Makers of vacuum coating and etching tools need a drive base for a wafer transfer robot. It hangs under the transfer chamber and turns the two concentric hubs of a frog-leg arm: together to swing the arm, against each other to extend it. Bare wafers pass above it, so it may not shed dust or grease into the vacuum.

The arm's position must be known at switch-on without a move. Whatever keeps air from vacuum at the moving parts must be renewable on a bench without resetting the drives. Users must see the hours run, and must not be able to swap the two cables. The base ships without its arm, its open end protected.

The maker is a small precision machine shop, with no budget for moulds or patterns and one fitter for assembly.

| Item | Target or limit |
|---|---|
| Volume | 60 a year |
| Works cost | under €8,000 |
| Payload and reach | 1 kg with hand, at 880 mm |
| Torque per hub | 10 N m rated, 20 N m peak |
| Speed and travel per hub | 180°/s, −90° to 450° |
| Overhung load per hub | 30 N at 400 mm |
| Repeatability at the hand | 0.2 mm |
| Chamber | 0.00001 Pa with a 300 l/s pump |
| Helium leak, short spray test | under 1e-9 Pa m³/s, still and turning |
| Room under chamber, cable plugs apart | 240 × 240 × 370 mm |
| Mass | 18 kg |
| Chamber floor | bore 62; six M8 from inside on a 90 circle from 30°; two 6 mm dowels on it, at 15° and 165°; flat to 140 |
| Arm's outer hub | 29 mm above the chamber joint; spigot 33, 2 long, six M4 on a 41 circle, 4 mm dowel |
| Arm's inner hub | shaft end 49 mm above the joint; 1:10 taper from 20, 18 long with its lead-in, M6, 3 mm dowel 6 off the axis |
| Controller | separate; two 200 V servo channels, 100 W in all; 24 V; shell-18 connectors |
| Hour meter | 48 × 24 mm |

# The design

**What the arm and the vacuum demand**

Each hub may carry 30 N × 0.4 m = 12 N m of tilt. The payload's 9.8 N × 0.88 m = 8.6 N m leaves 15.4 of the two hubs' 24 N m for the arm's own weight. A repeatability of 0.2 mm at 880 mm is 0.23 mrad at the shafts. That decides the gearing, while the leak limit decides the seals.

**Crossing from air to vacuum**

1. *Seal both shafts with magnetic fluid.* A greased lip rubs and wears toward the wafer. A magnetic coupling through a closed wall needs no seal, but it is springy: with 8 pole pairs and 30 N m pull-out its stiffness is 8 × 30 = 240 N m/rad, so 0.055 N m of friction uses the whole 0.23 mrad. Bought fluid cartridges touch neither shaft. Twelve teeth stand 0.175 mm off the outer shaft and 0.1 mm off the inner. With every tolerance, warmth and load one way, the outer shaft could stand 0.144 mm off centre; in a gap of 0.125 mm the teeth would then rub and shed metal toward the wafer. Both shafts are stainless 420, left soft to carry the magnets' flux.

2. *Keep all bearings in air.* The 50 mm outer shaft runs in two 7910 angular contact bearings directly under its seal. The 20 mm inner shaft runs inside it in two 7804 bearings, 109 mm between centres. With 590 N of belt pull, the lower one takes 590 × 154.5/109 + 12,000/109 = 950 N, against a rating of about 3,900 N. The inner shaft's 18.4 mm thread relief sees 590 N × 40 mm, or 39 MPa. With 16 MPa of torsion, and tripled for the notch, that makes 144 MPa, under soft 420's fatigue limit of about 250.

3. *Stack three rings instead of boring one housing.* The bearing, seal and flange rings are 135 mm across and 24, 32 and 27 mm high. The upper two are bolted from above, so the outer cartridge comes out while the box stays shut and the belts taut. The inner one follows after its circlip. The bearing ring's collar and bearing bore are cut in one chucking, as are the seal ring's recess and seal bore; this keeps the fluid gap even.

**Turning two shafts in 370 mm**

4. *Put the drives beside the shafts.* The shafts reach 154 mm below the chamber joint. Two drives in line beneath them, each 44 + 14 + 72 = 130 mm long, would make 414 mm. Belts let both stand side by side. Ring motors round the shafts would save the belts, but the cost aim favours small standard servos.

5. *Use one drive twice.* A 50 W servo, a size 14 strain wave reducer of 50:1 and a 2:1 belt give (0.16 − 0.01) × 50 × 2 × 0.68 = 10.2 N m, and 3,000/100 = 30 rpm, or 180°/s. Without the belt's reduction, torque would be half that. The reducer delivers 5.1 N m of its 5.4 rated, and 10 N m of its 18 peak. The controller caps each shaft at 20 N m.

6. *Take the play out of the belt.* At the large pulley's 47.75 mm pitch radius, 0.23 mrad is only 0.011 mm. The pulleys therefore have zero-gap grooves for a 16 mm wide AT5 belt with steel cords. Peak pull is 20,000/47.75 = 420 N; the teeth in mesh bear an estimated 660 N.

7. *Hold the small pulley at both ends.* Warm, the belt may pull 590 N, 27.5 mm from the reducer's bearing: 16.2 N m, over the 13.2 allowed. A 608 bearing in a bridge above the pulley takes part of this, leaving an estimated 6.9 N m. Were the bridge set with the journal's high side inward, the reducer could see 14.8 N m, so the fitter turns that side outward first.

8. *Hang the drives from the top plate.* That 12 mm plate also carries the bearing ring, so the belt forces close there. On the shelf, they would pass through the side plates, and removing one could change the tension. Each bracket slides under two posts, 3 mm inward to fit the belt and 1.5 mm outward to tension it.

9. *Grip the inner pulley's hub by a taper.* An M6 drawing with 6.5 kN gives 6,500 × 0.12 × 8.46/(0.05 + 0.12) = 39 N m, nearly twice the peak, without play in the key.

**Box, wiring and position**

10. *Build the box from plates.* A cast housing needs a pattern. Two 6 mm side plates join the top plate, a 10 mm shelf and a 10 mm bottom plate; 1.9 mm covers close front and rear.

11. *Keep the cables still.* The motors don't travel in use, so no cable flexes. Power and signals have different receptacle inserts and cannot be swapped. The terminal board's leads to the panel pass the shelf through a grommet, and clips under the shelf hold the motor cables. Three screws earth the incoming wire and both motors.

12. *Know the angle at switch-on.* Batteryless multi-turn encoders keep the count. A half-circle flag and two optical sensors for each shaft set the zero and check it.

**How the shop makes it**

- Plates, brackets, bridges, adapters and posts: milled 6061-T6. Corner bars: sawn flat bar, milled to length and tapped.
- Rings: turned 6061-T6. Shafts: turned, with seats and seal tracks ground.
- Pulleys: turned from hobbed 6061-T6 stock, true to the teeth; their flanges are turned from bar.
- Hub, end washer, collar, spacers and clamp ring: turned stainless 304.
- Covers: laser-cut 5052-H32. Connector panel and flags: laser-cut stainless 304.
- Transport cap: turned acetal. Terminal board: etched and soldered FR4.
- Bought: motors, reducers, belts, bearings, seal cartridges, O-rings, sensors, meter and connectors.

**Building from the vacuum end**

1. Grind the spacer tube to set the small bearings' preload; assemble the shafts. Slide the inner seal on over a foil, draw that out and fit the circlip.
2. Fit the shafts in the bearing ring; add locknut, clamp ring, seal ring, outer seal and flange ring. Helium-test this stack.
3. Lay it rings down. Add top plate and posts.
4. Finish the drives on the bench. Find each journal's high side with a dial and turn it outward, then fit the bridge, push it outward and tighten it. Fit the outer pulley and drive, tension the belt and clamp; repeat for the inner.
5. Add sensors, side plates with shelf, harness, panel, bottom plate, covers and cap.

For seal renewal the base comes off the chamber, because the floor covers the flange bolts. Wipe the shaft ends dry: solvent can ruin the fluid.

**Verdict against the brief**

- Volume: not shown. No piece needs a mould or pattern, but the fitter's and machines' hours for over one base a week must be worked out.
- Works cost: not costed. Shared drives, small servos, and plate and bar serve it; every part and hour must be priced before release.
- Payload, reach and overhung load: to be tested with an arm. Shaft stress is low, but the outer bearings may see about 84 N m from both belts and the arm; their supplier must confirm this.
- Torque: to be tested, both rated and peak. The 10.2 N m rests on an assumed efficiency of 68%, which the reducer's maker must confirm at 3,000 rpm, and the outer seal takes about 0.1 N m of it. A cold belt span keeps about 215 N, where 20 N m needs 210.
- Speed and travel: met, 180°/s; no cable or stop limits −90° to 450°.
- Repeatability: to be tested.
- Pressure: to be tested. O-ring soak of about 1e-7 Pa m³/s over 0.3 m³/s gives 3e-7 Pa.
- Helium leak: to be tested; each cartridge is ordered under 1e-10 Pa m³/s.
- Dust and grease: to be tested. At worst the outer seal's teeth stay 0.175 − 0.144 = 0.031 mm off the shaft. The inner seal's 0.1 mm gap still needs the same sum, before any are ordered; nothing else could rub on the vacuum side.
- Room: met, 216.6 × 216.3 × 333 mm over screw heads and receptacles, within 240 × 240 × 370.
- Mass: to be weighed. A piece-by-piece estimate gives 15 kg, under 18.
- Chamber, arm, controller and meter interfaces: met as given, with a 61.96 mm pilot for the 62 bore, M8 and dowel holes on the 90 circle, shaft ends 29 and 49 mm above the joint, two 50 W motors, shell-18 receptacles and a 48 × 24 meter.
- Switch-on position, cable keying, transport cover and bench seal renewal: met, by encoders that need no battery, inserts of 31 and 8 pins, a cap 50.5 mm deep over the 49 mm shaft end, and seals that lift out above taut belts.

One weak spot remains. With the outer shaft 0.144 mm off centre, its seal gap opens to 0.175 + 0.144 = 0.319 mm on the far side, where the fluid holds least. The cartridge must still hold 1 bar there. That need isn't met until its maker has worked it out and confirmed it, before release; the model doesn't show it.

design.py (build123d, millimetres) builds the pieces and their assembly, and ends with product, the parts list, where each made piece names the folder of its shop programs. Its other words: bodies: what moves as one, the first standing still; joins: how the copies of a body hold; joints: a tree, each at 0 in the pose drawn; after: joints that move first; holds_by: the pair that keeps a setting, or hand, or load; couples: gears, screws, belts and cables; cables: drawn only; order: each copy with the way it comes from, and how far; show: about six seconds of the product at work; comes_out: pulls right out; carries: the load of its use; yearly: how many are made in a year; spec: the ratings, loads, sizes and flows of such a product; drives: what moves each axis; tools: tool points with their payload; unit: two parts of one bought reducer or screw; tolerances: datums, sizes and fits that matter, by piece. Part 1 of 3:

FILE: design.py
"""Drive base of a vacuum wafer transfer robot: two coaxial shafts, sealed by magnetic fluid
each turned by a servo motor, a strain wave reducer and a toothed belt without play."""

import math

from build123d import *


# ---------------------------------------------------------------- threads and fits
PITCH = {3: 0.5, 4: 0.7, 5: 0.8, 6: 1.0, 8: 1.25}
TAP_DRILL = {3: 2.5, 4: 3.3, 5: 4.2, 6: 5.0, 8: 6.8}
CLEAR = {3: 3.4, 4: 4.5, 5: 5.5, 6: 6.6, 8: 9.0}
TAP_RUN_OUT = 3  # pitches drilled past a blind thread
DRILL_POINT = 118
PILOT_PLAY, SPIGOT_PLAY = 0.04, 0.1  # off a motor's, reducer's or bearing ring's pilot; off the other spigots
PULLEY_PLAY = 0.01  # off the spigots that centre the pulleys (h6), so that a belt's tension stays even round a turn
SEAL_PLAY = 0.01  # off the fluid seals' cases and the collar that centres the seal ring, so that the gap under the poles stays even
SEAT_PRESS, JOURNAL_PRESS = 0.01, 0.005  # bearing seats that turn under their load: k5 on a shaft, M6 in a bore; k5 on an 8 mm journal
TAPER, TAPER_PRESS = 0.1, 0.02  # 1:10 on the diameter; a hub is drawn on until it is that tight
# A dowel that only clocks a piece enters a slot that points at the piece's pilot, or at its other dowel
DOWEL_SLOT_RUN, MILLED_SLOT_PLAY, CUT_SLOT_PLAY = 0.6, 0.05, 0.15  # along the slot; across a milled and a laser-cut one
LEAD_IN, EDGE = 0.5, 0.3

# ---------------------------------------------------------------- box
BOX_W, BOX_H, PLATE_D = 205, 250, 190
SIDE_T, TOP_T, BOTTOM_T, COVER_T = 6, 12, 10, 1.9
DECK_W = BOX_W - 2 * SIDE_T
TOP_Z = BOX_H - TOP_T
SHELF_T, SHELF_MID = 10, 114  # the shelf lies on the two middle screws
SHELF_Z, SHELF_TOP = SHELF_MID - SHELF_T / 2, SHELF_MID + SHELF_T / 2
EDGE_ROWS = (BOTTOM_T / 2, BOX_H - TOP_T / 2)
SIDE_SCREW_Y, SHELF_SCREW_Y, COVER_SCREW_X = (-81, 0, 81), (-30, 30), (-81, 81)
SIDE_TAP, COVER_TAP = 10, 8
HANG_TAP, HANG_CORE, HANG_FOOT_T = 8.8, 10.2, 8.5  # blind holes under the top plate, and the feet of the posts that hang from it
BAR_Y, BAR_SCREW_Z, SINK_D = 85.5, (128, 178, 228), 8.2
BAR_W, BAR_T, BAR_L = 19.05, 12.7, TOP_Z - SHELF_TOP
BAR_FOOT_X, BAR_SIDE_TAP, FOOT_TAP = 14.5, 7.5, 12
SIDE_SCREWS = [(y, z) for z in EDGE_ROWS for y in SIDE_SCREW_Y] + [(y, SHELF_MID) for y in SHELF_SCREW_Y]
BAR_SCREWS = [(s * BAR_Y, z) for s in (-1, 1) for z in BAR_SCREW_Z]
COVER_SCREWS = [(x, z) for z in EDGE_ROWS for x in COVER_SCREW_X]
BAR_FEET = [(sx * (DECK_W / 2 - BAR_FOOT_X), sy * BAR_Y) for sx in (-1, 1) for sy in (-1, 1)]

# ---------------------------------------------------------------- connector panel
WINDOW_X, WINDOW_Z, WINDOW_R = (-42, 84), (70, 110), 1
PANEL_X, PANEL_Z, PANEL_T, PANEL_R = (-50, 82), (73.5, 121), 3.04, 1.5
PANEL_SCREW_X, PANEL_SINK_D = (-40, 16, 72), 6.8
NOTCH_X, NOTCH_DEPTH, NOTCH_R = (-57, 89), 3.4, 6  # the panel's seat in the shelf's edge
PANEL_BACK = -PLATE_D / 2 + NOTCH_DEPTH
PANEL_FRONT = PANEL_BACK - PANEL_T
ROW_Z, METER_X, RECEPTACLE_X = 92, -17.5, (26.5, 62.5)
METER_CUT = (45, 22.2)  # DIN 43700 cut-out for a 48 x 24 instrument
METER_BEZEL, METER_BODY = (48, 24, 5.5), (44.8, 22, 48.5)
METER_FACE, METER_BEVEL_H, METER_CORNER_R = (44, 21), 3, 0.8
METER_WINDOW, METER_GLASS, METER_DISPLAY_DROP = (29, 8, 0.5), (31, 10, 1), 0.7
SHELL_SQUARE, SHELL_FLANGE, SHELL_FLANGE_T = 26.97, 35, 3.2  # shell 18
SHELL_D, SHELL_L, SHELL_BACK = 28.575, 18, 17  # MIL-DTL-5015, thread 1 1/8-18 UNEF; the signal receptacle's coupling end is drawn alike
# Rear barrels and their cut-outs. Signal: MIL-DTL-83723, accessory thread 1 1/16-18 UNEF; power: MIL-DTL-5015
SHELL_BARREL, SHELL_CUT = (26.99, 25.4), (27.5, 26)
SHELL_SCREWS = [(x + a * SHELL_SQUARE / 2, ROW_Z + b * SHELL_SQUARE / 2) for x in RECEPTACLE_X for a in (-1, 1) for b in (-1, 1)]

# ---------------------------------------------------------------- ring stack and cap
RING_D, BEARING_RING_H, SEAL_RING_H, FLANGE_RING_H = 135, 24, 32, 27
SEAL_RING_Z = BOX_H + BEARING_RING_H
FLANGE_RING_Z = SEAL_RING_Z + SEAL_RING_H
CHAMBER_Z = FLANGE_RING_Z + FLANGE_RING_H
MOUNT_PCD, MOUNT_START, MOUNT_TAP = 90, 30, 17  # six blind M8 for vented bolts from inside the chamber; the cap, a dust cover, uses three
CHAMBER_RING, CHAMBER_GROOVE = (108, 3.5), (4.5, 2.6)  # O-ring bore and cord; groove width and depth
JOINT_RING, JOINT_GROOVE = (95, 3), (4, 2.3)  # between the flange bolts, in vacuum, and the stack bolts, in air
CHAMBER_PILOT_D, CHAMBER_PILOT_H = 62, 4  # centres the base in the chamber's floor
CHAMBER_DOWEL, CHAMBER_DOWEL_ANGLES = (6, 8), (15, 165)  # holes for the chamber's two vented dowels: the base fits one way only
REGISTER_D, REGISTER_H, SPIGOT_H = 85, 13, 4
COLLAR_D, COLLAR_RISE, RECESS_H = 90, 4, 12.5  # the bearing ring's collar, and the seal ring's recess that fits over it, each cut in one chucking with its bore
THROAT_D, NECK_D = 66, 53
# The two upper rings are bolted from above, so the outer fluid seal is renewed with the box shut and the belts left taut: six flange bolts
# free the flange ring, and six stack bolts under it the seal ring, which lifts off with the seal in it
FLANGE_PCD, STACK_PCD, STACK_TAP, STACK_BORE_D, STACK_BORE_H = 84, 118, 12, 11, 7
VENT_W, VENT_DEPTH, VENT_BORE = 4, 1, 1.5  # each flange bolt is hollow, and a slot under the chamber's floor opens its counterbore to the neck
PLATE_PCD, PLATE_BOLT_START, PLATE_TAP = 112, 30, 15
RING_DOWEL_ANGLE, RING_DOWEL, PLATE_DOWEL_SEAT = 15, (6, 24), 6
RING_DOWEL_Z = [BOX_H - PLATE_DOWEL_SEAT + k * RING_DOWEL[1] for k in range(3)]  # end to end between two blind holes
FLANGE_DOWEL_SEAT = RING_DOWEL_Z[-1] + RING_DOWEL[1] - FLANGE_RING_Z + 1
RING_SLOT_DEPTH = SEAL_RING_Z - RING_DOWEL_Z[1] + 0.5  # the seal ring's dowel enters a slot, so the collar alone centres it
CAP_GAP, CAP_FLANGE_T, CROWN_D, CROWN_H, CAP_SCREW_START = 0.5, 10, 74, 45, 90
CAP_LAND_D, CAP_WALL = 104, 5
CAP_H = CAP_GAP + CAP_FLANGE_T + CROWN_H

# ---------------------------------------------------------------- shafts, bearings and seals, all
OUTER_D, HOUSING_BORE, MAIN_BEARING_W = 50, 72, 12  # 7910 angular contact bearings
INNER_D, INNER_BORE, SMALL_BEARING_W = 20, 32, 7  # 7804 angular contact bearings
SPACER_H, SHOULDER_D, SMALL_SHOULDER_D, SHOULDER_H, ROOT_R = 8, 57, 23.5, 3, 0.5
LOWER_MAIN_Z = BOX_H - 6
UPPER_MAIN_Z = LOWER_MAIN_Z + MAIN_BEARING_W + SPACER_H
# The clamp ring's flange stands clear of the collar, so it nips the outer rings even if the pair is 0.5 under its width.
CLAMP_D, CLAMP_T, CLAMP_GAP, CLAMP_PCD, CLAMP_TAP = 88, 4, 0.8, 80, 9
CLAMP_Z = SEAL_RING_Z + COLLAR_RISE + CLAMP_GAP
OUTER_FOOT, OUTER_TOP, INNER_FOOT, INNER_TOP = 214, 362, 179, 382
# The rotary seals are bought magnetic fluid cartridges, which touch neither shaft. Each has two opposed ring magnets between three toothed
# pole rings. Their flux returns through the shaft, of unhardened 420, and holds a ring of fluid at each of the twelve teeth. The case isn't
# magnetic, so the outer shaft doesn't short the inner cartridge's poles. Its O-ring seals it in its bore and keeps it from turning.
OUTER_GAP, INNER_GAP = 0.175, 0.1  # between teeth and shaft; at worst the outer shaft stands 0.144 off centre
POLE_H, MAGNET_H, POLE_TEETH, POLE_PITCH, POLE_TOOTH = 3.5, 2, 3, 1.2, (0.4, 0.7)  # an end pole, half of the middle one; a tooth's width and height
LID_OVER, MAGNET_OVER, PACK_OVER = 1, 2, 8  # over the shaft's diameter: the lid's bore, the magnets' bore, the outside of poles and magnets
PACK_H = 4 * POLE_H + 2 * MAGNET_H
END_POLE_Z, MAGNET_Z, MIDDLE_POLE_Z = (0, PACK_H - POLE_H), (POLE_H, PACK_H - POLE_H - MAGNET_H), POLE_H + MAGNET_H
OUTER_LID, INNER_LID, INNER_SKIRT, BOND_PLAY = 1, 5.5, 4, 0.04  # the cases, over and under the poles; the room for the resin round them
OUTER_CASE_RING, INNER_CASE_RING, CASE_GROOVE, CASE_GROOVE_Z = (69, 1.5), (29, 1.5), (2, 1.15), 16  # O-rings; the groove's width and depth, and its middle
PULLER_BORE, PULLER_GROOVE_D, PULLER_STEP = 25, 28, 1.5  # the inner cartridge's lid takes a puller; groove and rim are each one step high
OUTER_CONE, INNER_CONE = (46.4, 5), (17.4, 1.5)  # the shafts' lead-ins for the cartridges: first diameter and length
SEAL_MOUTH_D, SEAL_MOUTH_L = 72.8, 1.5  # the 15 degree lead-in for the outer cartridge's O-ring
# The outer cartridge stands on the clamp ring, the inner one with its skirt on the upper small bearing's outer ring. The air presses the first
# against the flange ring's spigot, and the second against a circlip.
UPPER_SMALL_Z, SEAL_ROOM = OUTER_TOP - 39, 0.3
OUTER_SEAL_Z, INNER_SEAL_Z = CLAMP_Z + CLAMP_T, UPPER_SMALL_Z + SMALL_BEARING_W + INNER_SKIRT  # the lowest poles
MOUTH_D, MOUTH_Z, MOUTH_CONE_L = 33, OUTER_TOP - 7, 2  # wider than the inner cartridge's O-ring, which passes the circlip's groove untouched and enters by a 14 degree cone
CLIP_Z, CLIP_GROOVE_D, CLIP_GROOVE_W, CLIP_T = INNER_SEAL_Z + PACK_H + INNER_LID + SEAL_ROOM, 34.7, 1.3, 1.2  # DIN 472, 33 mm
THROUGH_D, ABUTMENT_D, ABUTMENT_H, WAIST_D = 25, 29, 2, 19.5
BORE_RELIEF = (32.4, 2)  # between the inner seal's bore, through which the upper bearing slides, and that bearing's tighter seat
# Both shafts turn under the inner belt's pull, so all four rings of the small bearings are pressed. They stand back to back, the outer rings
# against their shoulders. The locknut clamps collar, inner rings and spacer tube solid, and the tube is ground to suit each shaft set, for 150 N
TUBE_D, TUBE_BORE, TUBE_Z = 23.812, 20.5, OUTER_FOOT + SMALL_BEARING_W
TUBE_L = UPPER_SMALL_Z - TUBE_Z
# Locknuts: outside, face, the body's height, the height over the friction ring. Full thread stands 4 and 3.3 past the rings, over two pitches.
OUTER_NUT, OUTER_THREAD_PITCH, OUTER_RELIEF = (70, 61, 11, 13.5), 1.5, (47.6, 3)  # KM10 size
INNER_NUT, INNER_THREAD_PITCH, INNER_RELIEF = (32, 26, 6, 7.7), 1, (18.4, 2)  # KM4 size
OUTER_NUT_TOP = LOWER_MAIN_Z - SPACER_H
COLLAR_H = 3
INNER_NUT_TOP = OUTER_FOOT - COLLAR_H
OUTER_THREAD_Z = (OUTER_FOOT + 3.5, OUTER_NUT_TOP + 1)
INNER_THREAD_Z = (199, INNER_NUT_TOP - 1)
FACE_PCD, FACE_TAP, FACE_DOWEL_ANGLE, TOP_DOWEL_ANGLE = 41, 10, 30, 90  # pulley face and arm face: six M4 and a dowel hole
FACE_DOWEL, DOWEL_SEAT = (4, 16), 8  # a pulley's dowel is shut in between a blind hole and a blind slot; the arm brings its own dowels and screws, all vented
# Both ends of the inner shaft are tapers, each drawn up by an M6 at 6.5 kN. At a friction of 0.12 the arm's holds 44 N m and
# the pulley's 39 N m, twice the peak; dowel and key only clock the hubs.
ARM_TAPER_L, ARM_DOWEL, ARM_DOWEL_R, END_TAP = 18, (3, 6), 6, 15
HUB_SEAT_D, HUB_KEY, HUB_KEY_FLOOR = 16, (5, 16), 5.5  # the taper's small end; DIN 6885 key 5 x 5 x 16, and its floor from the axis
HUB_KEY_Z, HUB_KEYWAY_REACH = (INNER_FOOT + INNER_THREAD_Z[0]) / 2, HUB_KEY_FLOOR + HUB_KEY[0] + 0.3
HUB_Z, HUB_H, HUB_FLANGE_H, HUB_NOSE_D = INNER_FOOT - 1, 19.5, 11, 30
END_WASHER_D, END_WASHER_T = 24, 6

# ---------------------------------------------------------------- belts and drives, all
BELT_PITCH, BELT_TEETH, BELT_W, BELT_BACK, CORD_RISE = 5, 78, 16, 1.5, 0.61  # AT5-390, 16 wide, steel cords
TOOTH_H, TOOTH_TIP_W, TOOTH_FLANK, TOOTH_R, LAND_R = 1.2, 2.5, 25, 0.4, 0.6  # AT5; the zero-gap groove is the belt's own tooth, with rounded lands
BIG_TEETH, SMALL_TEETH, REDUCTION, CENTRES = 60, 30, 50, 78.86
BIG_D, SMALL_D = (round(n * BELT_PITCH / math.pi - 2 * CORD_RISE, 2) for n in (BIG_TEETH, SMALL_TEETH))
PULLEY_W, PULLEY_PILOT_D, PULLEY_RECESS, PULLEY_BORE = 18, 48, 3, 33
PULLEY_WEB, PULLEY_SPIGOT_D, PULLEY_DOWEL_SEAT = PULLEY_W - PULLEY_RECESS, PULLEY_PILOT_D - PULLEY_PLAY, FACE_DOWEL[1] - DOWEL_SEAT + 0.4
PULLEY_Z = (OUTER_FOOT - PULLEY_WEB, HUB_Z - PULLEY_WEB)  # the teeth's lower ends: outer shaft, inner shaft
BOSS_D, BOSS_H, BOSS_BORE, BOSS_WEB = 70, 8, 52, 2  # under a shaft pulley: it holds the home flag clear of the belt
OUTPUT_D, OUTPUT_FACE, OUTPUT_PILOT_D, OUTPUT_PILOT_H, OUTPUT_PCD, OUTPUT_TAP = 33, 4, 11, 3, 25.5, 8  # the reducer's output flange: six M4
RIM_D, RIM_T, RIM_FLARE, PULLEY_FLANGE_T = 52, 1.5, 0.5, 5.5
TEETH_Z = OUTPUT_FACE + PULLEY_FLANGE_T
DRIVE_ANGLE = (45, 135)
DRIVE_Z = tuple(z - TEETH_Z for z in PULLEY_Z)  # the reducers' mounting faces
REDUCER_SQUARE, REDUCER_ACROSS, REDUCER_L, REDUCER_PILOT_D, REDUCER_PCD = 50, 68, 44, 44, 58
REAR_PILOT_D, REAR_PILOT_H, REAR_PCD = 39, 2, 60
# The adapter closes the reducer's grease space, and is packed with its grease, so none drains off the wave generator. An O-ring seals each
# of its faces, the motor's oil seal the shaft, and a sealing screw the key's way to the set screw.
ADAPTER_T, ADAPTER_RECESS, MOTOR_TAP, PLUG_SINK_D = 14, 2.5, 8.5, 9
REDUCER_RING, MOTOR_RING, ADAPTER_GROOVE = (42, 1.5), (33, 1.5), (2, 1.15)
MOTOR_SQUARE, MOTOR_L, MOTOR_FLANGE_T, MOTOR_PILOT_D, MOTOR_PCD = 40, 72, 5, 30, 46  # 40 mm servo frame
MOTOR_SHAFT_D, MOTOR_SHAFT_L, MOTOR_FLAT = 8, 25, 3.5
MOTOR_LEADS, LEAD_PLUG_W, LEAD_PLUG, LEAD_PLUG_NOSE = (42, 62), (9, 7), (8, 12, 10), 4  # power and encoder: under the flange, and across the plug's nose
MOTOR_Z = -REDUCER_L - ADAPTER_T
COUPLING_D, SET_SCREW_RISE, SET_SCREW_L = 16, ADAPTER_T / 2, 4  # the wave generator's hub; its set screw, over the motor's face
ROTOR_TURN = (90, -90)  # both set screws look toward the rear cover
# Each drive hangs from the top plate on two posts, and slides under them. In a drive's own frame x points away from the main axis.
BRACKET_T, BRACKET_R, HEAD_BORE_D, HEAD_BORE_H = 7, 4, 8, 4
BRACKET_CORNERS = [(27, -26), (27, 26), (4, 49), (-28.5, 49), (-28.5, -49), (4, -49)]
POST_W, POST_T, POST_FOOT_W, POST_X, POST_Y = 25.4, 12.7, 28.575, -12.7, 42.85
POST_HOLE_X, POST_FOOT_HOLE_Y, POST_TAP = (-7.7, 7.7), -15, 13  # from the middle of a post's leg
POST_L = tuple(TOP_Z - z - BRACKET_T for z in DRIVE_Z)
TENSION_TRAVEL = (-3, 1.5)  # inward to slip the belt on, outward to tension it
# A bridge on the bracket holds a 608 bearing over the pulley, so the belt pulls between two bearings; its outer ring floats along the axis.
# That bearing is the bridge's pilot: with the belt slack and the journal's high side, found with a dial, turned outward, the bridge is
# pushed outward to take up the play, and its two screws are tightened.
JOURNAL_D, OUTBOARD_D, OUTBOARD_W, OUTBOARD_Z = 8, 22, 7, 38.5
BRIDGE_T, BRIDGE_BOSS_D, BRIDGE_R, BRIDGE_BLEND_R = 8, 30, 1.5, 8.5
LEG_X, LEG_Y, LEG_SCREW, LEG_TAP = (4, 22), (27, 46), (10.5, 32.5), 11
BRIDGE_CORNERS = [(LEG_X[1], -31), (LEG_X[1], 31), (7, LEG_Y[1]), (LEG_X[0], LEG_Y[1]), (LEG_X[0], -LEG_Y[1]), (7, -LEG_Y[1])]
BRIDGE_TOP = OUTBOARD_Z + (OUTBOARD_W + BRIDGE_T) / 2
BRIDGE_H = BRIDGE_TOP - BRACKET_T
# Two jack screws in the bridge's legs push on the posts, at the belt's height, until each span has 240 N by its plucked note.
JACK_Y, JACK_Z, JACK_L = 39.5, TEETH_Z + PULLEY_W / 2, 12
DRIVE_WINDOW, DRIVE_WINDOW_R, DRIVER_HOLE_D = (58, 53), 7, 8
DRIVE_WINDOW_X = CENTRES + sum(TENSION_TRAVEL) / 2

# ---------------------------------------------------------------- sensors, board and harness, all
FLAG_T, FLAG_D, FLAG_PCD, FLAG_TAP = 1.52, 90, 60, 8
FLAG_DOWEL_ANGLES, SMALL_DOWEL, FLAG_DOWEL_SEAT, POST_DOWEL_SEAT = (60, 200), (3, 10), 8, 5  # unevenly spaced: the flag fits one way only
FLAG_DOWEL_PRESS = 0.02  # the flag's dowels hang with nothing under them, so their seats in the pulley are reamed under size
FLAG_DOWEL_BORE = SMALL_DOWEL[0] - FLAG_DOWEL_PRESS
FLAG_MID = tuple(z - BOSS_H - FLAG_T / 2 for z in PULLEY_Z)
SENSOR_STATIONS = ((233, -1), (307, 1))  # angle, and the side of the sensors on which their post hangs
HOME_ANGLE = SENSOR_STATIONS[0][0]
FORK_R, SENSOR_T, SENSOR_EAR_X, SENSOR_EAR_Z, SENSOR_L, SENSOR_PLUG_L = 40, 7, 13.8, 9.5, 22, 12
SENSOR_POST, SENSOR_POST_R, SENSOR_FOOT_L, SENSOR_ROOT_R = (13, 8, 98), 50.5, 45, 6  # the leg, and its inner edge from the main axis
SENSOR_FOOT_X, SENSOR_DOWEL_X = (24, 40), (6, 32)
SENSOR_POST_Y = (SENSOR_T + SENSOR_POST[1]) / 2
SENSOR_HOLES = [(FORK_R + SENSOR_EAR_X - SENSOR_POST_R, z + s * SENSOR_EAR_Z - TOP_Z) for z in FLAG_MID for s in (-1, 1)]
BOARD, BOARD_Y, BOARD_HOLE_D, STANDOFF_H = (76, 38, 1.6), -72, 3.2, 8
BOARD_HOLES = [(x, y) for x in (-34, 34) for y in (-14, 14)]
BOARD_Z = SHELF_TOP + STANDOFF_H
XH_PITCH, XH_H, XH_PLUG_TOP, PLUG_GRIP = 2.5, 7, 9.8, 0.04  # JST XH
SOCKETS = {"J1": (3, 18, 12), "J2": (4, 0, 12), "J7": (2, -18, 12),  # ways, x, y: supply, outputs, hour meter
           "J3": (3, -21, -12), "J4": (3, -7, -12), "J5": (3, 7, -12), "J6": (3, 21, -12)}  # sensors
GROMMET_AT, GROMMET_HOLE_D = (-3, -36), 18
P_CLIP_Y, P_CLIP_TURN, P_CLIP_REACH, P_CLIP_BORE, P_CLIP_WALL = -38, (0, 180), 11, 10, 1.2
P_CLIPS_AT = [(x + s * P_CLIP_REACH, P_CLIP_Y) for x, s in zip(RECEPTACLE_X, (-1, 1))]  # each loop lies behind a receptacle
P_CLIP_DROP = P_CLIP_BORE / 2 + P_CLIP_WALL + 0.1
# The earth point: three screws in the bare shelf, each for one lug and one wire: from the power receptacle, to the outer motor, to the inner motor
EARTH_X, EARTH_Y, EARTH_TURN, LUG_T, LUG_L = 86, (-22, -11, 0), (0, -90, -90), 0.8, 16
EARTH_AT = [(EARTH_X, y) for y in EARTH_Y]
MOTOR_CABLE_D, SENSOR_CABLE_D, EARTH_WIRE_D, MOTOR_EARTH_D = 4.5, 3, 3, 2.2

UP, DOWN = (0, 0, 1), (0, 0, -1)
STANDING = (Align.CENTER, Align.CENTER, Align.MIN)
HANGING = (Align.CENTER, Align.CENTER, Align.MAX)


# ================================================================ helpers
def polar(r, angle):
    return r * math.cos(math.radians(angle)), r * math.sin(math.radians(angle))


def bolt_circle(pcd, count, start=0):
    return [polar(pcd / 2, start + k * 360 / count) for k in range(count)]


def swung(x, y, angle):
    """The point (x, y), turned about the main axis."""
    c, s = polar(1, angle)
    return x * c - y * s, x * s + y * c


def dowel_slot(at, angle):
    """The centres of the ends of a dowel's slot that lies at that angle."""
    return [Vector(at) + Vector(polar(s * DOWEL_SLOT_RUN / 2, angle)) for s in (-1, 1)]


def facing(point, way):
    """A place at the point whose z axis looks along the way."""
    return Location(Plane(origin=point, z_dir=way))


def contour(corners, foot=0):
    """The (radius, z) points of a turned outline. A corner is (diameter, z) or (diameter, z, chamfer)."""
    plain = [(c[0] / 2, c[1] - foot) for c in corners]
    points = []
    for k, (corner, here) in enumerate(zip(corners, plain)):
        if len(corner) == 2:
            points.append(here)
            continue
        for other in (plain[k - 1], plain[(k + 1) % len(plain)]):
            share = corner[2] / math.dist(here, other)
            points.append(tuple(a + (b - a) * share for a, b in zip(here, other)))
    return points


def half_section(corners, foot=0):
    """The sketch that a turned piece is revolved from."""
    return Plane.XZ * Face(Wire.make_polygon(contour(corners, foot)))


def ring(bore, outside, height, edge=EDGE):
    return [(outside, 0, edge), (outside, height, edge), (bore, height, edge), (bore, 0, edge)]


def point_length(d):
    return d / 2 / math.tan(math.radians(DRILL_POINT / 2))


def drilled_depth(size, depth):
    return depth + TAP_RUN_OUT * PITCH[size]


class BlindHole(BasePartObject):
    """A tapped or reamed hole of diameter d, over a deeper core hole that ends in the drill's point, or flat."""

    def __init__(self, d, depth, core, core_depth, flat=False):
        corners = [(0, 0), (d, 0), (d, -depth), (core, -depth), (core, -core_depth), (0, -core_depth - (0 if flat else point_length(core)))]
        super().__init__(Solid.revolve(half_section(list(dict.fromkeys(corners))), 360, Axis.Z), mode=Mode.SUBTRACT)


class TappedHole(BlindHole):
    def __init__(self, size, depth):
        super().__init__(size, depth, TAP_DRILL[size], drilled_depth(size, depth))


class DowelHole(BlindHole):
    """In a drill jig the reamer goes as deep as the drill's full diameter; on the mill it stops 1 short."""

    def __init__(self, d, depth, jig=False):
        super().__init__(d, depth, round(d - 0.2, 1), depth + (0 if jig else 1))


def edge_holes(side_y, cover_x, t):
    """The tapped holes in a deck plate's edges: (mouth, outward direction, thread, depth)."""
    return ([((s * DECK_W / 2, y, t / 2), (s, 0, 0), 4, SIDE_TAP) for s in (-1, 1) for y in side_y]
            + [((x, s * PLATE_D / 2, t / 2), (0, s, 0), 3, COVER_TAP) for s in (-1, 1) for x in cover_x])


def tooth_corners(rise):
    """An AT5 tooth that points to -x, its root on x = 0 and its flanks carried on by rise."""
    root = TOOTH_TIP_W / 2 + (TOOTH_H + rise) * math.tan(math.radians(TOOTH_FLANK))
    return [(rise, root), (-TOOTH_H, TOOTH_TIP_W / 2), (-TOOTH_H, -TOOTH_TIP_W / 2), (rise, -root)]


def belt_tooth(rise):
    with BuildSketch() as tooth:
        Polygon(*tooth_corners(rise), align=None)
        fillet(tooth.vertices().group_by(Axis.X)[0], TOOTH_R)
    return tooth.sketch


def pulley_section(d, count, start=0):
    """The section of zero-gap pulley stock, its first groove at the angle start."""
    groove = belt_tooth(1)
    with BuildSketch() as section:
        with Locations(Rot(0, 0, start)):
            Circle(d / 2)
        with PolarLocations(d / 2, count, start):
            add(groove, mode=Mode.SUBTRACT)
        fillet([v for v in section.vertices() if abs(math.hypot(v.X, v.Y) - d / 2) < 1e-3], LAND_R)
    return section.sketch


# ================================================================ box
TOP_EDGE_HOLES = edge_holes(SIDE_SCREW_Y, COVER_SCREW_X, TOP_T)
BOTTOM_EDGE_HOLES = edge_holes(SIDE_SCREW_Y, COVER_SCREW_X, BOTTOM_T)
SHELF_EDGE_HOLES = edge_holes(SHELF_SCREW_Y, (), SHELF_T) + [((x, PANEL_BACK, SHELF_T / 2), (0, -1, 0), 3, COVER_TAP + 1) for x in PANEL_SCREW_X]
SLOT_SCREWS = [(POST_X + x, s * POST_Y) for s in (-1, 1) for x in POST_HOLE_X]
POST_SCREWS = [(POST_X + x, s * (POST_Y + POST_FOOT_HOLE_Y)) for s in (-1, 1) for x in POST_HOLE_X]
DRIVER_HOLES, POST_FEET = ([swung(CENTRES + x, y, a) for a in DRIVE_ANGLE for x, y in screws] for screws in (SLOT_SCREWS, POST_SCREWS))
SENSOR_FEET, SENSOR_DOWELS = ([swung(SENSOR_POST_R + x, side * SENSOR_POST_Y, a) for a, side in SENSOR_STATIONS for x in xs] for xs in (SENSOR_FOOT_X, SENSOR_DOWEL_X))
POST_DOWEL_HOLES = SENSOR_DOWELS[::2]
POST_DOWEL_SLOTS = [dowel_slot(p, a) for p, (a, _) in zip(SENSOR_DOWELS[1::2], SENSOR_STATIONS)]
STANDOFFS_AT = [(x, BOARD_Y + y) for x, y in BOARD_HOLES]
RING_DOWEL_AT = polar(STACK_PCD / 2, RING_DOWEL_ANGLE)
RING_SLOT = dowel_slot(RING_DOWEL_AT, RING_DOWEL_ANGLE)
FACE_DOWEL_AT, TOP_DOWEL_AT = polar(FACE_PCD / 2, FACE_DOWEL_ANGLE), polar(FACE_PCD / 2, TOP_DOWEL_ANGLE)


def make_side_plate():
    with BuildPart() as plate:
        Box(PLATE_D, BOX_H, SIDE_T, align=(Align.CENTER, Align.MIN, Align.MIN))
        with Locations((0, 0, SIDE_T)):
            with Locations(*SIDE_SCREWS):
                Hole(CLEAR[4] / 2)
            with Locations(*BAR_SCREWS):
                CounterSinkHole(CLEAR[4] / 2, SINK_D / 2, counter_sink_angle=90)
    return plate.part


def make_top_plate():
    with BuildPart() as plate:
        Box(DECK_W, PLATE_D, TOP_T, align=STANDING)
        Hole(REGISTER_D / 2)
        chamfer(plate.edges().filter_by(GeomType.CIRCLE).sort_by(Axis.Z)[-1], LEAD_IN)
        with PolarLocations(PLATE_PCD / 2, 6, PLATE_BOLT_START):
            Hole(CLEAR[6] / 2)
        with Locations((*RING_DOWEL_AT, TOP_T)):
            DowelHole(RING_DOWEL[0], PLATE_DOWEL_SEAT)
        for points, size in ((POST_FEET, 5), (SENSOR_FEET, 4)):  # drives and sensors hang from the plate that carries the shafts
            with Locations(*[facing(p, DOWN) for p in points]):
                BlindHole(size, HANG_TAP, TAP_DRILL[size], HANG_CORE, flat=True)
        with Locations(*[facing(p, DOWN) for p in POST_DOWEL_HOLES]):
            DowelHole(SMALL_DOWEL[0], POST_DOWEL_SEAT + 1)
        with BuildSketch():
            for a, b in POST_DOWEL_SLOTS:
                SlotCenterPoint((a + b) / 2, a, SMALL_DOWEL[0] + MILLED_SLOT_PLAY)
        extrude(amount=POST_DOWEL_SEAT + 1, mode=Mode.SUBTRACT)
        for mouth, way, size, depth in TOP_EDGE_HOLES:
            with Locations(facing(mouth, way)):
                TappedHole(size, depth)
    return plate.part


def make_bottom_plate():
    with BuildPart() as plate:
        Box(DECK_W, PLATE_D, BOTTOM_T, align=STANDING)
        for mouth, way, size, depth in BOTTOM_EDGE_HOLES:
            with Locations(facing(mouth, way)):
                TappedHole(size, depth)
    return plate.part


def make_shelf():
    with BuildPart() as shelf:
        with BuildSketch():
            Rectangle(DECK_W, PLATE_D)
            with Locations((sum(NOTCH_X) / 2, PANEL_BACK)):
                RectangleRounded(NOTCH_X[1] - NOTCH_X[0], 4 * NOTCH_R, NOTCH_R, align=(Align.CENTER, Align.MAX), mode=Mode.SUBTRACT)
            for angle in DRIVE_ANGLE:
                with Locations(Location(polar(DRIVE_WINDOW_X, angle), angle)):
                    RectangleRounded(*DRIVE_WINDOW, DRIVE_WINDOW_R, mode=Mode.SUBTRACT)
        extrude(amount=SHELF_T)
        with Locations(*DRIVER_HOLES):  # the way to the slot screws
            Hole(DRIVER_HOLE_D / 2)
        with Locations(*BAR_FEET):
            Hole(CLEAR[4] / 2)
        with Locations(*STANDOFFS_AT):
            Hole(3 / 2)  # M3
        with Locations(*P_CLIPS_AT, *EARTH_AT):
            Hole(4 / 2)  # M4
        with Locations(GROMMET_AT):
            Hole(GROMMET_HOLE_D / 2)
        for mouth, way, size, depth in SHELF_EDGE_HOLES:
            with Locations(facing(mouth, way)):
                TappedHole(size, depth)
    return shelf.part


BAR_HOLES = [((0, 0, z - SHELF_TOP), (-1, 0, 0), 4, BAR_SIDE_TAP) for z in BAR_SCREW_Z] + [((BAR_FOOT_X, 0, 0), DOWN, 4, FOOT_TAP)]


def make_corner_bar():
    with BuildPart() as bar:
        Box(BAR_W, BAR_T, BAR_L, align=(Align.MIN, Align.CENTER, Align.MIN))
        for mouth, way, size, depth in BAR_HOLES:
            with Locations(facing(mouth, way)):
                TappedHole(size, depth)
    return bar.part


def make_rear_cover():
    with BuildPart() as cover:
        Box(BOX_W, BOX_H, COVER_T, align=(Align.CENTER, Align.MIN, Align.MIN))
        with Locations(*COVER_SCREWS):
            Hole(CLEAR[3] / 2)
    return cover.part


def make_front_cover():
    with BuildPart() as cover:
        add(make_rear_cover())
        with BuildSketch():
            with Locations((sum(WINDOW_X) / 2, sum(WINDOW_Z) / 2)):
                RectangleRounded(WINDOW_X[1] - WINDOW_X[0], WINDOW_Z[1] - WINDOW_Z[0], WINDOW_R)
        extrude(amount=COVER_T, mode=Mode.SUBTRACT)
    return cover.part


def make_connector_panel():
    """Its origin lies on the centre line of the meter and the receptacles."""
    with BuildPart() as panel:
        with BuildSketch():
            with Locations((sum(PANEL_X) / 2, sum(PANEL_Z) / 2 - ROW_Z)):
                RectangleRounded(PANEL_X[1] - PANEL_X[0], PANEL_Z[1] - PANEL_Z[0], PANEL_R)
            with Locations((DECK_W / 2 - BAR_W - 1, SHELF_TOP - ROW_Z - 0.5)):  # clears the corner bar
                RectangleRounded(BAR_W, BAR_T, PANEL_R, align=(Align.MIN, Align.MIN), mode=Mode.SUBTRACT)
            with Locations((METER_X, 0)):
                Rectangle(*METER_CUT, mode=Mode.SUBTRACT)
            for x, d in zip(RECEPTACLE_X, SHELL_CUT):
                with Locations((x, 0)):
                    Circle(d / 2, mode=Mode.SUBTRACT)
        extrude(amount=PANEL_T)
        with Locations(*[(x, z - ROW_Z) for x, z in SHELL_SCREWS]):
            Hole(3 / 2)  # M3
        with Locations(*[(x, SHELF_MID - ROW_Z, PANEL_T) for x in PANEL_SCREW_X]):
            CounterSinkHole(CLEAR[3] / 2, PANEL_SINK_D / 2, counter_sink_angle=90)
    return panel.part


# ================================================================ ring stack
# Turned outlines run up the outside and down the bore. The rings' origins lie in their lower joint faces.
SPIGOT_D, COLLAR_TOP, PILOT_TOP = HOUSING_BORE - SPIGOT_PLAY, BEARING_RING_H + COLLAR_RISE, FLANGE_RING_H + CHAMBER_PILOT_H
CLAMP_SPIGOT_H = CLAMP_Z - UPPER_MAIN_Z - MAIN_BEARING_W
BEARING_RING_OUTSIDE = [(REGISTER_D - PILOT_PLAY, -REGISTER_H, 1), (REGISTER_D - PILOT_PLAY, 0), (RING_D, 0, EDGE), (RING_D, BEARING_RING_H, EDGE),
                        (COLLAR_D - SEAL_PLAY, BEARING_RING_H), (COLLAR_D - SEAL_PLAY, COLLAR_TOP, LEAD_IN)]
BEARING_RING_INSIDE = [(HOUSING_BORE, COLLAR_TOP, LEAD_IN), (HOUSING_BORE, LOWER_MAIN_Z - BOX_H), (THROAT_D, LOWER_MAIN_Z - BOX_H), (THROAT_D, -REGISTER_H, EDGE)]
CLAMP_RING = [(SPIGOT_D, -CLAMP_SPIGOT_H, EDGE), (SPIGOT_D, 0), (CLAMP_D, 0, EDGE), (CLAMP_D, CLAMP_T, EDGE), (THROAT_D, CLAMP_T, EDGE), (THROAT_D, -CLAMP_SPIGOT_H, EDGE)]
SEAL_RING_OUTSIDE = [(RING_D, 0, EDGE), (RING_D, SEAL_RING_H, EDGE)]
SEAL_RING_INSIDE = [(SEAL_MOUTH_D, SEAL_RING_H), (HOUSING_BORE, SEAL_RING_H - SEAL_MOUTH_L), (HOUSING_BORE, RECESS_H), (COLLAR_D, RECESS_H), (COLLAR_D, 0, LEAD_IN)]
FLANGE_RING_OUTSIDE = [(SPIGOT_D, -SPIGOT_H, LEAD_IN), (SPIGOT_D, 0), (RING_D, 0, EDGE), (RING_D, FLANGE_RING_H, EDGE),
                       (CHAMBER_PILOT_D - PILOT_PLAY, FLANGE_RING_H), (CHAMBER_PILOT_D - PILOT_PLAY, PILOT_TOP, 1)]
FLANGE_RING_INSIDE = [(NECK_D, PILOT_TOP, LEAD_IN), (NECK_D, -SPIGOT_H, LEAD_IN)]
CHAMBER_DOWELS = [polar(MOUNT_PCD / 2, a) for a in CHAMBER_DOWEL_ANGLES]
VENT_SLOTS = list(zip(bolt_circle(FLANGE_PCD, 6), bolt_circle(NECK_D - VENT_W, 6)))
CAP_OUTSIDE = [(CAP_LAND_D, 0), (CAP_LAND_D, CAP_GAP), (RING_D, CAP_GAP, EDGE), (RING_D, CAP_GAP + CAP_FLANGE_T, EDGE), (CROWN_D, CAP_GAP + CAP_FLANGE_T), (CROWN_D, CAP_H, LEAD_IN)]
CAP_INSIDE = [(0, CAP_H), (0, CAP_H - CAP_WALL), (CROWN_D - 2 * CAP_WALL, CAP_H - CAP_WALL), (CROWN_D - 2 * CAP_WALL, 0, 1)]


def face_groove(o_ring, groove, z):
    """The O-ring lies against the groove's inner wall, toward which the air presses a vacuum seal."""
    bore, (width, depth) = o_ring[0], groove
    return half_section([(bore, z), (bore, z - depth), (bore + 2 * width, z - depth), (bore + 2 * width, z)])


def make_bearing_ring():
    with BuildPart() as housing:
        revolve(half_section(BEARING_RING_OUTSIDE + BEARING_RING_INSIDE), Axis.Z)
        with Locations((0, 0, BEARING_RING_H)), PolarLocations(STACK_PCD / 2, 6):
            TappedHole(6, STACK_TAP)
        with Locations(*[facing(p, DOWN) for p in bolt_circle(PLATE_PCD, 6, PLATE_BOLT_START)]):
            TappedHole(6, PLATE_TAP)
        with Locations((0, 0, COLLAR_TOP)), PolarLocations(CLAMP_PCD / 2, 6):
            TappedHole(3, CLAMP_TAP)
        with Locations(RING_DOWEL_AT):
            Hole(RING_DOWEL[0] / 2)
        with BuildSketch(Plane.XY.offset(BEARING_RING_H)):
            SlotCenterPoint(RING_DOWEL_AT, RING_SLOT[0], RING_DOWEL[0] + MILLED_SLOT_PLAY)
        extrude(amount=-RING_SLOT_DEPTH, mode=Mode.SUBTRACT)
    return housing.part


def make_clamp_ring():
    with BuildPart() as clamp:
        revolve(half_section(CLAMP_RING), Axis.Z)
        with PolarLocations(CLAMP_PCD / 2, 6):
            Hole(CLEAR[3] / 2)
    return clamp.part


def make_seal_ring():
    with BuildPart() as housing:
        revolve(half_section(SEAL_RING_OUTSIDE + SEAL_RING_INSIDE), Axis.Z)
        revolve(face_groove(JOINT_RING, JOINT_GROOVE, SEAL_RING_H), Axis.Z, mode=Mode.SUBTRACT)
        with Locations((0, 0, SEAL_RING_H)):
            with PolarLocations(STACK_PCD / 2, 6):
                CounterBoreHole(CLEAR[6] / 2, STACK_BORE_D / 2, STACK_BORE_H)
            with PolarLocations(FLANGE_PCD / 2, 6):  # blind, since they lie in the vacuum
                TappedHole(6, STACK_TAP)
        with Locations(RING_DOWEL_AT):
            Hole(RING_DOWEL[0] / 2)
    return housing.part


def make_flange_ring():
    with BuildPart() as flange:
        revolve(half_section(FLANGE_RING_OUTSIDE + FLANGE_RING_INSIDE), Axis.Z)
        revolve(face_groove(CHAMBER_RING, CHAMBER_GROOVE, FLANGE_RING_H), Axis.Z, mode=Mode.SUBTRACT)
        with Locations((0, 0, FLANGE_RING_H)), PolarLocations(MOUNT_PCD / 2, 6, MOUNT_START):
            TappedHole(8, MOUNT_TAP)
        with Locations((0, 0, FLANGE_RING_H)), Locations(*CHAMBER_DOWELS):
            DowelHole(*CHAMBER_DOWEL)
        with Locations((0, 0, FLANGE_RING_H)), PolarLocations(FLANGE_PCD / 2, 6):
            CounterBoreHole(CLEAR[6] / 2, STACK_BORE_D / 2, STACK_BORE_H)
        with BuildSketch(Plane.XY.offset(FLANGE_RING_H - VENT_DEPTH)):
            for a, b in VENT_SLOTS:
                SlotCenterPoint((Vector(a) + Vector(b)) / 2, a, VENT_W)
        extrude(amount=VENT_DEPTH + CHAMBER_PILOT_H, mode=Mode.SUBTRACT)
        with Locations(facing(RING_DOWEL_AT, DOWN)):
            DowelHole(RING_DOWEL[0], FLANGE_DOWEL_SEAT)
    return flange.part


def make_cap():
    with BuildPart() as cap:
        revolve(half_section(CAP_OUTSIDE + CAP_INSIDE), Axis.Z)
        with PolarLocations(MOUNT_PCD / 2, 3, CAP_SCREW_START):
            Hole(CLEAR[8] / 2)
    return cap.part


# ================================================================ shafts
# Their outlines are given at the product's heights; each shaft's origin is its lower end.
def thread_relief(d, span, relief, seat_d):
    """From the end of a locknut's thread through its relief to the bearing seat."""
    return [(d, span[1]), (relief[0], span[1]), (relief[0], span[1] + relief[1]), (seat_d, span[1] + relief[1], LEAD_IN)]


def hub_seat(z):
    """The diameter of the pulley hub's taper at that height."""
    return HUB_SEAT_D + TAPER * (z - INNER_FOOT)


OUTER_SHOULDER_Z, INNER_SHOULDER_Z = UPPER_MAIN_Z + MAIN_BEARING_W, UPPER_SMALL_Z + SMALL_BEARING_W
OUTER_TRACK_Z, INNER_TRACK_Z = OUTER_SHOULDER_Z + SHOULDER_H, INNER_SHOULDER_Z + SHOULDER_H  # from here up each shaft is plain, for its seal
BORE_RELIEF_TOP = INNER_SHOULDER_Z + BORE_RELIEF[1]
MAIN_SEAT_D, SMALL_SEAT_D, SMALL_BORE = OUTER_D + SEAT_PRESS, INNER_D + SEAT_PRESS, INNER_BORE - SEAT_PRESS
HUB_TAPER = [(HUB_SEAT_D, INNER_FOOT), (hub_seat(INNER_THREAD_Z[0]), INNER_THREAD_Z[0])]
ARM_TAPER = [(INNER_D, INNER_TOP - ARM_TAPER_L), (INNER_D - TAPER * (ARM_TAPER_L - INNER_CONE[1]), INNER_TOP - INNER_CONE[1])]

OUTER_SHAFT_OUTSIDE = [
    (PULLEY_SPIGOT_D, OUTER_FOOT, LEAD_IN), (PULLEY_SPIGOT_D, OUTER_THREAD_Z[0]), (OUTER_D, OUTER_THREAD_Z[0] + 1),
    *thread_relief(OUTER_D, OUTER_THREAD_Z, OUTER_RELIEF, MAIN_SEAT_D), (MAIN_SEAT_D, OUTER_SHOULDER_Z), (SHOULDER_D, OUTER_SHOULDER_Z, EDGE),
    (SHOULDER_D, OUTER_TRACK_Z, EDGE), (OUTER_D, OUTER_TRACK_Z), (OUTER_D, OUTER_TOP - OUTER_CONE[1]), (OUTER_CONE[0], OUTER_TOP)]
OUTER_SHAFT_INSIDE = [
    (MOUTH_D, OUTER_TOP, LEAD_IN), (MOUTH_D, MOUTH_Z), (INNER_BORE, MOUTH_Z - MOUTH_CONE_L), (INNER_BORE, BORE_RELIEF_TOP),
    (BORE_RELIEF[0], BORE_RELIEF_TOP), (BORE_RELIEF[0], INNER_SHOULDER_Z), (SMALL_BORE, INNER_SHOULDER_Z), (SMALL_BORE, UPPER_SMALL_Z),
    (ABUTMENT_D, UPPER_SMALL_Z), (THROUGH_D, UPPER_SMALL_Z - ABUTMENT_H), (THROUGH_D, TUBE_Z + ABUTMENT_H), (ABUTMENT_D, TUBE_Z),
    (SMALL_BORE, TUBE_Z), (SMALL_BORE, OUTER_FOOT, LEAD_IN)]
INNER_SHAFT_OUTSIDE = [
    (*HUB_TAPER[0], LEAD_IN), HUB_TAPER[1], (INNER_D, INNER_THREAD_Z[0] + 1),
    *thread_relief(INNER_D, INNER_THREAD_Z, INNER_RELIEF, SMALL_SEAT_D), (SMALL_SEAT_D, TUBE_Z + 1), (WAIST_D, TUBE_Z + 2),
    (WAIST_D, UPPER_SMALL_Z - 2), (SMALL_SEAT_D, UPPER_SMALL_Z - 1), (SMALL_SEAT_D, INNER_SHOULDER_Z), (SMALL_SHOULDER_D, INNER_SHOULDER_Z, EDGE),
    (SMALL_SHOULDER_D, INNER_TRACK_Z, EDGE), (INNER_D, INNER_TRACK_Z), *ARM_TAPER, (INNER_CONE[0], INNER_TOP)]
OUTER_L, INNER_L = OUTER_TOP - OUTER_FOOT, INNER_TOP - INNER_FOOT


def make_outer_shaft():
    with BuildPart() as shaft:
        revolve(half_section(OUTER_SHAFT_OUTSIDE + OUTER_SHAFT_INSIDE, OUTER_FOOT), Axis.Z)
        for z in (OUTER_SHOULDER_Z - OUTER_FOOT, OUTER_TRACK_Z - OUTER_FOOT):  # the roots of the shoulder
            fillet(shaft.edges().filter_by_position(Axis.Z, z, z).filter_by(GeomType.CIRCLE).sort_by(SortBy.RADIUS)[0], ROOT_R)
        with Locations((0, 0, CLIP_Z - OUTER_FOOT)):
            Cylinder(CLIP_GROOVE_D / 2, CLIP_GROOVE_W, align=STANDING, mode=Mode.SUBTRACT)
        for z, way, dowel in ((0, DOWN, FACE_DOWEL_AT), (OUTER_L, UP, TOP_DOWEL_AT)):  # the pulley's face and the arm's
            with Locations(*[facing((*p, z), way) for p in bolt_circle(FACE_PCD, 6)]):
                TappedHole(4, FACE_TAP)
            with Locations(facing((*dowel, z), way)):
                DowelHole(FACE_DOWEL[0], DOWEL_SEAT)
    return shaft.part


def make_inner_shaft():
    with BuildPart() as shaft:
        revolve(half_section([(0, INNER_FOOT), *INNER_SHAFT_OUTSIDE, (0, INNER_TOP)], INNER_FOOT), Axis.Z)
        with BuildSketch(Plane.YZ.offset(HUB_KEY_FLOOR)):
            with Locations((0, HUB_KEY_Z - INNER_FOOT)):
                SlotOverall(HUB_KEY[1], HUB_KEY[0], rotation=90)
        extrude(amount=HUB_KEY[0], mode=Mode.SUBTRACT)
        with Locations(facing((0, 0, 0), DOWN), facing((0, 0, INNER_L), UP)):
            TappedHole(6, END_TAP)
        with Locations((ARM_DOWEL_R, 0, INNER_L)):
            DowelHole(*ARM_DOWEL, jig=True)
    return shaft.part


SPACER_TUBE = ring(TUBE_BORE, TUBE_D, TUBE_L, 0.2)
# The main bearings' spacers are ground to one length, which keeps the matched pair's own preload
SHAFT_SPACER = ring(OUTER_D + 0.1, SHOULDER_D, SPACER_H)
HOUSING_SPACER = ring(THROAT_D, HOUSING_BORE - 0.1, SPACER_H)
BEARING_COLLAR = ring(INNER_D + 0.1, SMALL_SHOULDER_D, COLLAR_H, 0.2)
END_WASHER = ring(CLEAR[6], END_WASHER_D, END_WASHER_T)


def turned(corners):
    with BuildPart() as part:
        revolve(half_section(corners), Axis.Z)
    return part.part


def make_spacer_tube():
    return turned(SPACER_TUBE)


def make_shaft_spacer():
    return turned(SHAFT_SPACER)


def make_housing_spacer():
    return turned(HOUSING_SPACER)


def make_bearing_collar():
    return turned(BEARING_COLLAR)


def make_end_washer():
    return turned(END_WASHER)


# ================================================================ pulleys and drives
HUB_OUTSIDE = [(PULLEY_SPIGOT_D, 0, LEAD_IN), (PULLEY_SPIGOT_D, HUB_FLANGE_H, EDGE), (HUB_NOSE_D, HUB_FLANGE_H), (HUB_NOSE_D, HUB_H, LEAD_IN)]
HUB_INSIDE = [(hub_seat(HUB_Z + HUB_H) - TAPER_PRESS, HUB_H, EDGE), (hub_seat(HUB_Z) - TAPER_PRESS, 0, EDGE)]
SHAFT_PULLEY_OUTSIDE = [(BOSS_D, -BOSS_H, EDGE), (BOSS_D, 0), (BIG_D + 1, 0), (BIG_D + 1, PULLEY_W)]
SHAFT_PULLEY_INSIDE = [(PULLEY_PILOT_D, PULLEY_W, LEAD_IN), (PULLEY_PILOT_D, PULLEY_WEB), (PULLEY_BORE, PULLEY_WEB), (PULLEY_BORE, -BOSS_WEB),
                       (BOSS_BORE, -BOSS_WEB), (BOSS_BORE, -BOSS_H, EDGE)]
PIN_D, PIN_SHOULDER, JOURNAL_SEAT_D = OUTPUT_PILOT_D - PULLEY_PLAY, OUTBOARD_Z - TEETH_Z, JOURNAL_D + JOURNAL_PRESS  # the drive pulley's spigots and journal
PIN_ENDS = (LEAD_IN - OUTPUT_PILOT_H - PULLEY_FLANGE_T, PIN_SHOULDER + OUTBOARD_W + LEAD_IN)
DRIVE_PULLEY = [(0, PIN_ENDS[0]), (PIN_D, PIN_ENDS[0], LEAD_IN), (PIN_D, 0), (SMALL_D + 1, 0), (SMALL_D + 1, PULLEY_W), (PIN_D, PULLEY_W),
                (PIN_D, PIN_SHOULDER, EDGE), (JOURNAL_SEAT_D, PIN_SHOULDER), (JOURNAL_SEAT_D, PIN_ENDS[1], LEAD_IN), (0, PIN_ENDS[1])]
PULLEY_FLANGE = [(RIM_D - 5, 0), (RIM_D, RIM_FLARE), (RIM_D, RIM_T, 0.2), (OUTPUT_D, RIM_T), (OUTPUT_D, PULLEY_FLANGE_T, EDGE),
                 (OUTPUT_PILOT_D, PULLEY_FLANGE_T, LEAD_IN), (OUTPUT_PILOT_D, 0, LEAD_IN)]
BIG_START = 180 / BIG_TEETH  # a groove then lies in line with each drive
FLAG_DOWELS = [polar(FLAG_PCD / 2, a) for a in FLAG_DOWEL_ANGLES]
PULLEY_SLOT, FLAG_SLOT = dowel_slot(FACE_DOWEL_AT, FACE_DOWEL_ANGLE), dowel_slot(FLAG_DOWELS[1], sum(FLAG_DOWEL_ANGLES) / 2 + 90)
SLOTS = [[(x - way, y) for way in TENSION_TRAVEL] for x, y in SLOT_SCREWS]
KEY_HOLE = (REDUCER_SQUARE / 2, 0, SET_SCREW_RISE)
LEG_SCREWS = [(LEG_SCREW[0], s * LEG_SCREW[1]) for s in (-1, 1)]
JACK_HOLES = [(LEG_X[0], s * JACK_Y, BRIDGE_TOP - JACK_Z) for s in (-1, 1)]


def make_pulley_hub():
    with BuildPart() as hub:
        revolve(half_section(HUB_OUTSIDE + HUB_INSIDE), Axis.Z)
        Box(HUB_KEYWAY_REACH, HUB_KEY[0], HUB_H, align=(Align.MIN, Align.CENTER, Align.MIN), mode=Mode.SUBTRACT)
        with PolarLocations(FACE_PCD / 2, 6):
            Hole(4 / 2)  # M4
        with Locations(facing(FACE_DOWEL_AT, DOWN)):
            DowelHole(FACE_DOWEL[0], DOWEL_SEAT)
    return hub.part


def make_shaft_pulley():
    """Turned from hobbed pulley stock; z = 0 is the teeth's lower end."""
    with BuildPart() as pulley:
        extrude(Pos(0, 0, -BOSS_H) * pulley_section(BIG_D, BIG_TEETH, BIG_START), BOSS_H + PULLEY_W, dir=UP)
        revolve(half_section(SHAFT_PULLEY_OUTSIDE + SHAFT_PULLEY_INSIDE), Axis.Z, mode=Mode.INTERSECT)
        with PolarLocations(FACE_PCD / 2, 6):
            Hole(CLEAR[4] / 2)
        with BuildSketch(Plane.XY.offset(PULLEY_WEB)):
            SlotCenterPoint(FACE_DOWEL_AT, PULLEY_SLOT[0], FACE_DOWEL[0] + MILLED_SLOT_PLAY)
        extrude(amount=-PULLEY_DOWEL_SEAT, mode=Mode.SUBTRACT)
        with Locations(*[facing((*p, -BOSS_H), DOWN) for p in bolt_circle(FLAG_PCD, 3)]):
            TappedHole(3, FLAG_TAP)
        with Locations(*[facing((*p, -BOSS_H), DOWN) for p in FLAG_DOWELS]):
            DowelHole(FLAG_DOWEL_BORE, FLAG_DOWEL_SEAT)
    return pulley.part


def make_drive_pulley():
    """Turned from hobbed pulley stock; its spigots centre both flanges. The lower one enters the reducer's output, the upper one ends in the journal."""
    with BuildPart() as pulley:
        extrude(Pos(0, 0, PIN_ENDS[0]) * pulley_section(SMALL_D, SMALL_TEETH), PIN_ENDS[1] - PIN_ENDS[0], dir=UP)
        revolve(half_section(DRIVE_PULLEY), Axis.Z, mode=Mode.INTERSECT)
        with PolarLocations(OUTPUT_PCD / 2, 6):
            Hole(CLEAR[4] / 2)
    return pulley.part


def make_pulley_flange():
    """z = 0 lies on the pulley."""
    with BuildPart() as flange:
        revolve(half_section(PULLEY_FLANGE), Axis.Z)
        with PolarLocations(OUTPUT_PCD / 2, 6):
            Hole(CLEAR[4] / 2)
    return flange.part


def make_home_flag():
    """A half-circle vane: one edge stands in the first sensor when the shaft is at home."""
    with BuildPart() as flag:
        with BuildSketch():
            Circle(FLAG_D / 2)
            Rectangle(FLAG_D, FLAG_D, rotation=HOME_ANGLE, align=(Align.CENTER, Align.MAX), mode=Mode.SUBTRACT)
            Circle(BOSS_D / 2)
            Circle(BOSS_BORE / 2, mode=Mode.SUBTRACT)
            SlotCenterPoint(FLAG_DOWELS[1], FLAG_SLOT[0], SMALL_DOWEL[0] + CUT_SLOT_PLAY, mode=Mode.SUBTRACT)
        extrude(amount=FLAG_T)
        with PolarLocations(FLAG_PCD / 2, 3):
            Hole(CLEAR[3] / 2)
        with Locations(FLAG_DOWELS[0]):
            Hole(SMALL_DOWEL[0] / 2)
    return flag.part


def make_drive_bracket():
    with BuildPart() as bracket:
        with BuildSketch() as plan:
            Polygon(*BRACKET_CORNERS, align=None)
            fillet(plan.vertices(), BRACKET_R)
        extrude(amount=BRACKET_T)
        with BuildSketch():
            for a, b in SLOTS:
                SlotCenterPoint((Vector(a) + Vector(b)) / 2, a, CLEAR[5])
        extrude(amount=BRACKET_T, mode=Mode.SUBTRACT)
        with Locations(facing((0, 0, 0), DOWN)):
            CounterSinkHole(REDUCER_PILOT_D / 2, REDUCER_PILOT_D / 2 + LEAD_IN, counter_sink_angle=90)
        with Locations((0, 0, BRACKET_T)), PolarLocations(REDUCER_PCD / 2, 4, 45):
            CounterBoreHole(CLEAR[4] / 2, HEAD_BORE_D / 2, HEAD_BORE_H)
        with Locations(*LEG_SCREWS):
            Hole(CLEAR[5] / 2)
    return bracket.part


def make_bearing_bridge():
    """It lies on its back, legs up."""
    with BuildPart() as bridge:
        with BuildSketch() as plan:
            Polygon(*BRIDGE_CORNERS, align=None)
            fillet(plan.vertices(), BRIDGE_R)
            Circle(BRIDGE_BOSS_D / 2)
            fillet([v for v in plan.vertices() if abs(v.X - LEG_X[0]) < 1e-6 and abs(v.Y) < LEG_Y[0]], BRIDGE_BLEND_R)
        extrude(amount=BRIDGE_T)
        with BuildSketch():
            add(plan.sketch)
            Rectangle(4 * LEG_X[1], 2 * LEG_Y[0], mode=Mode.SUBTRACT)
        extrude(amount=BRIDGE_H)
        with Locations((0, 0, BRIDGE_T)):
            CounterSinkHole(OUTBOARD_D / 2, OUTBOARD_D / 2 + LEAD_IN, counter_sink_angle=90)
        with Locations((0, 0, BRIDGE_H)), Locations(*LEG_SCREWS):
            TappedHole(5, LEG_TAP)
        with Locations(*[facing(p, (-1, 0, 0)) for p in JACK_HOLES]):
            Hole(4 / 2)  # M4
    return bridge.part


def clipped_square(side, across):
    with BuildSketch() as plan:
        Rectangle(side, side)
        Circle(across / 2, mode=Mode.INTERSECT)
    return plan.sketch
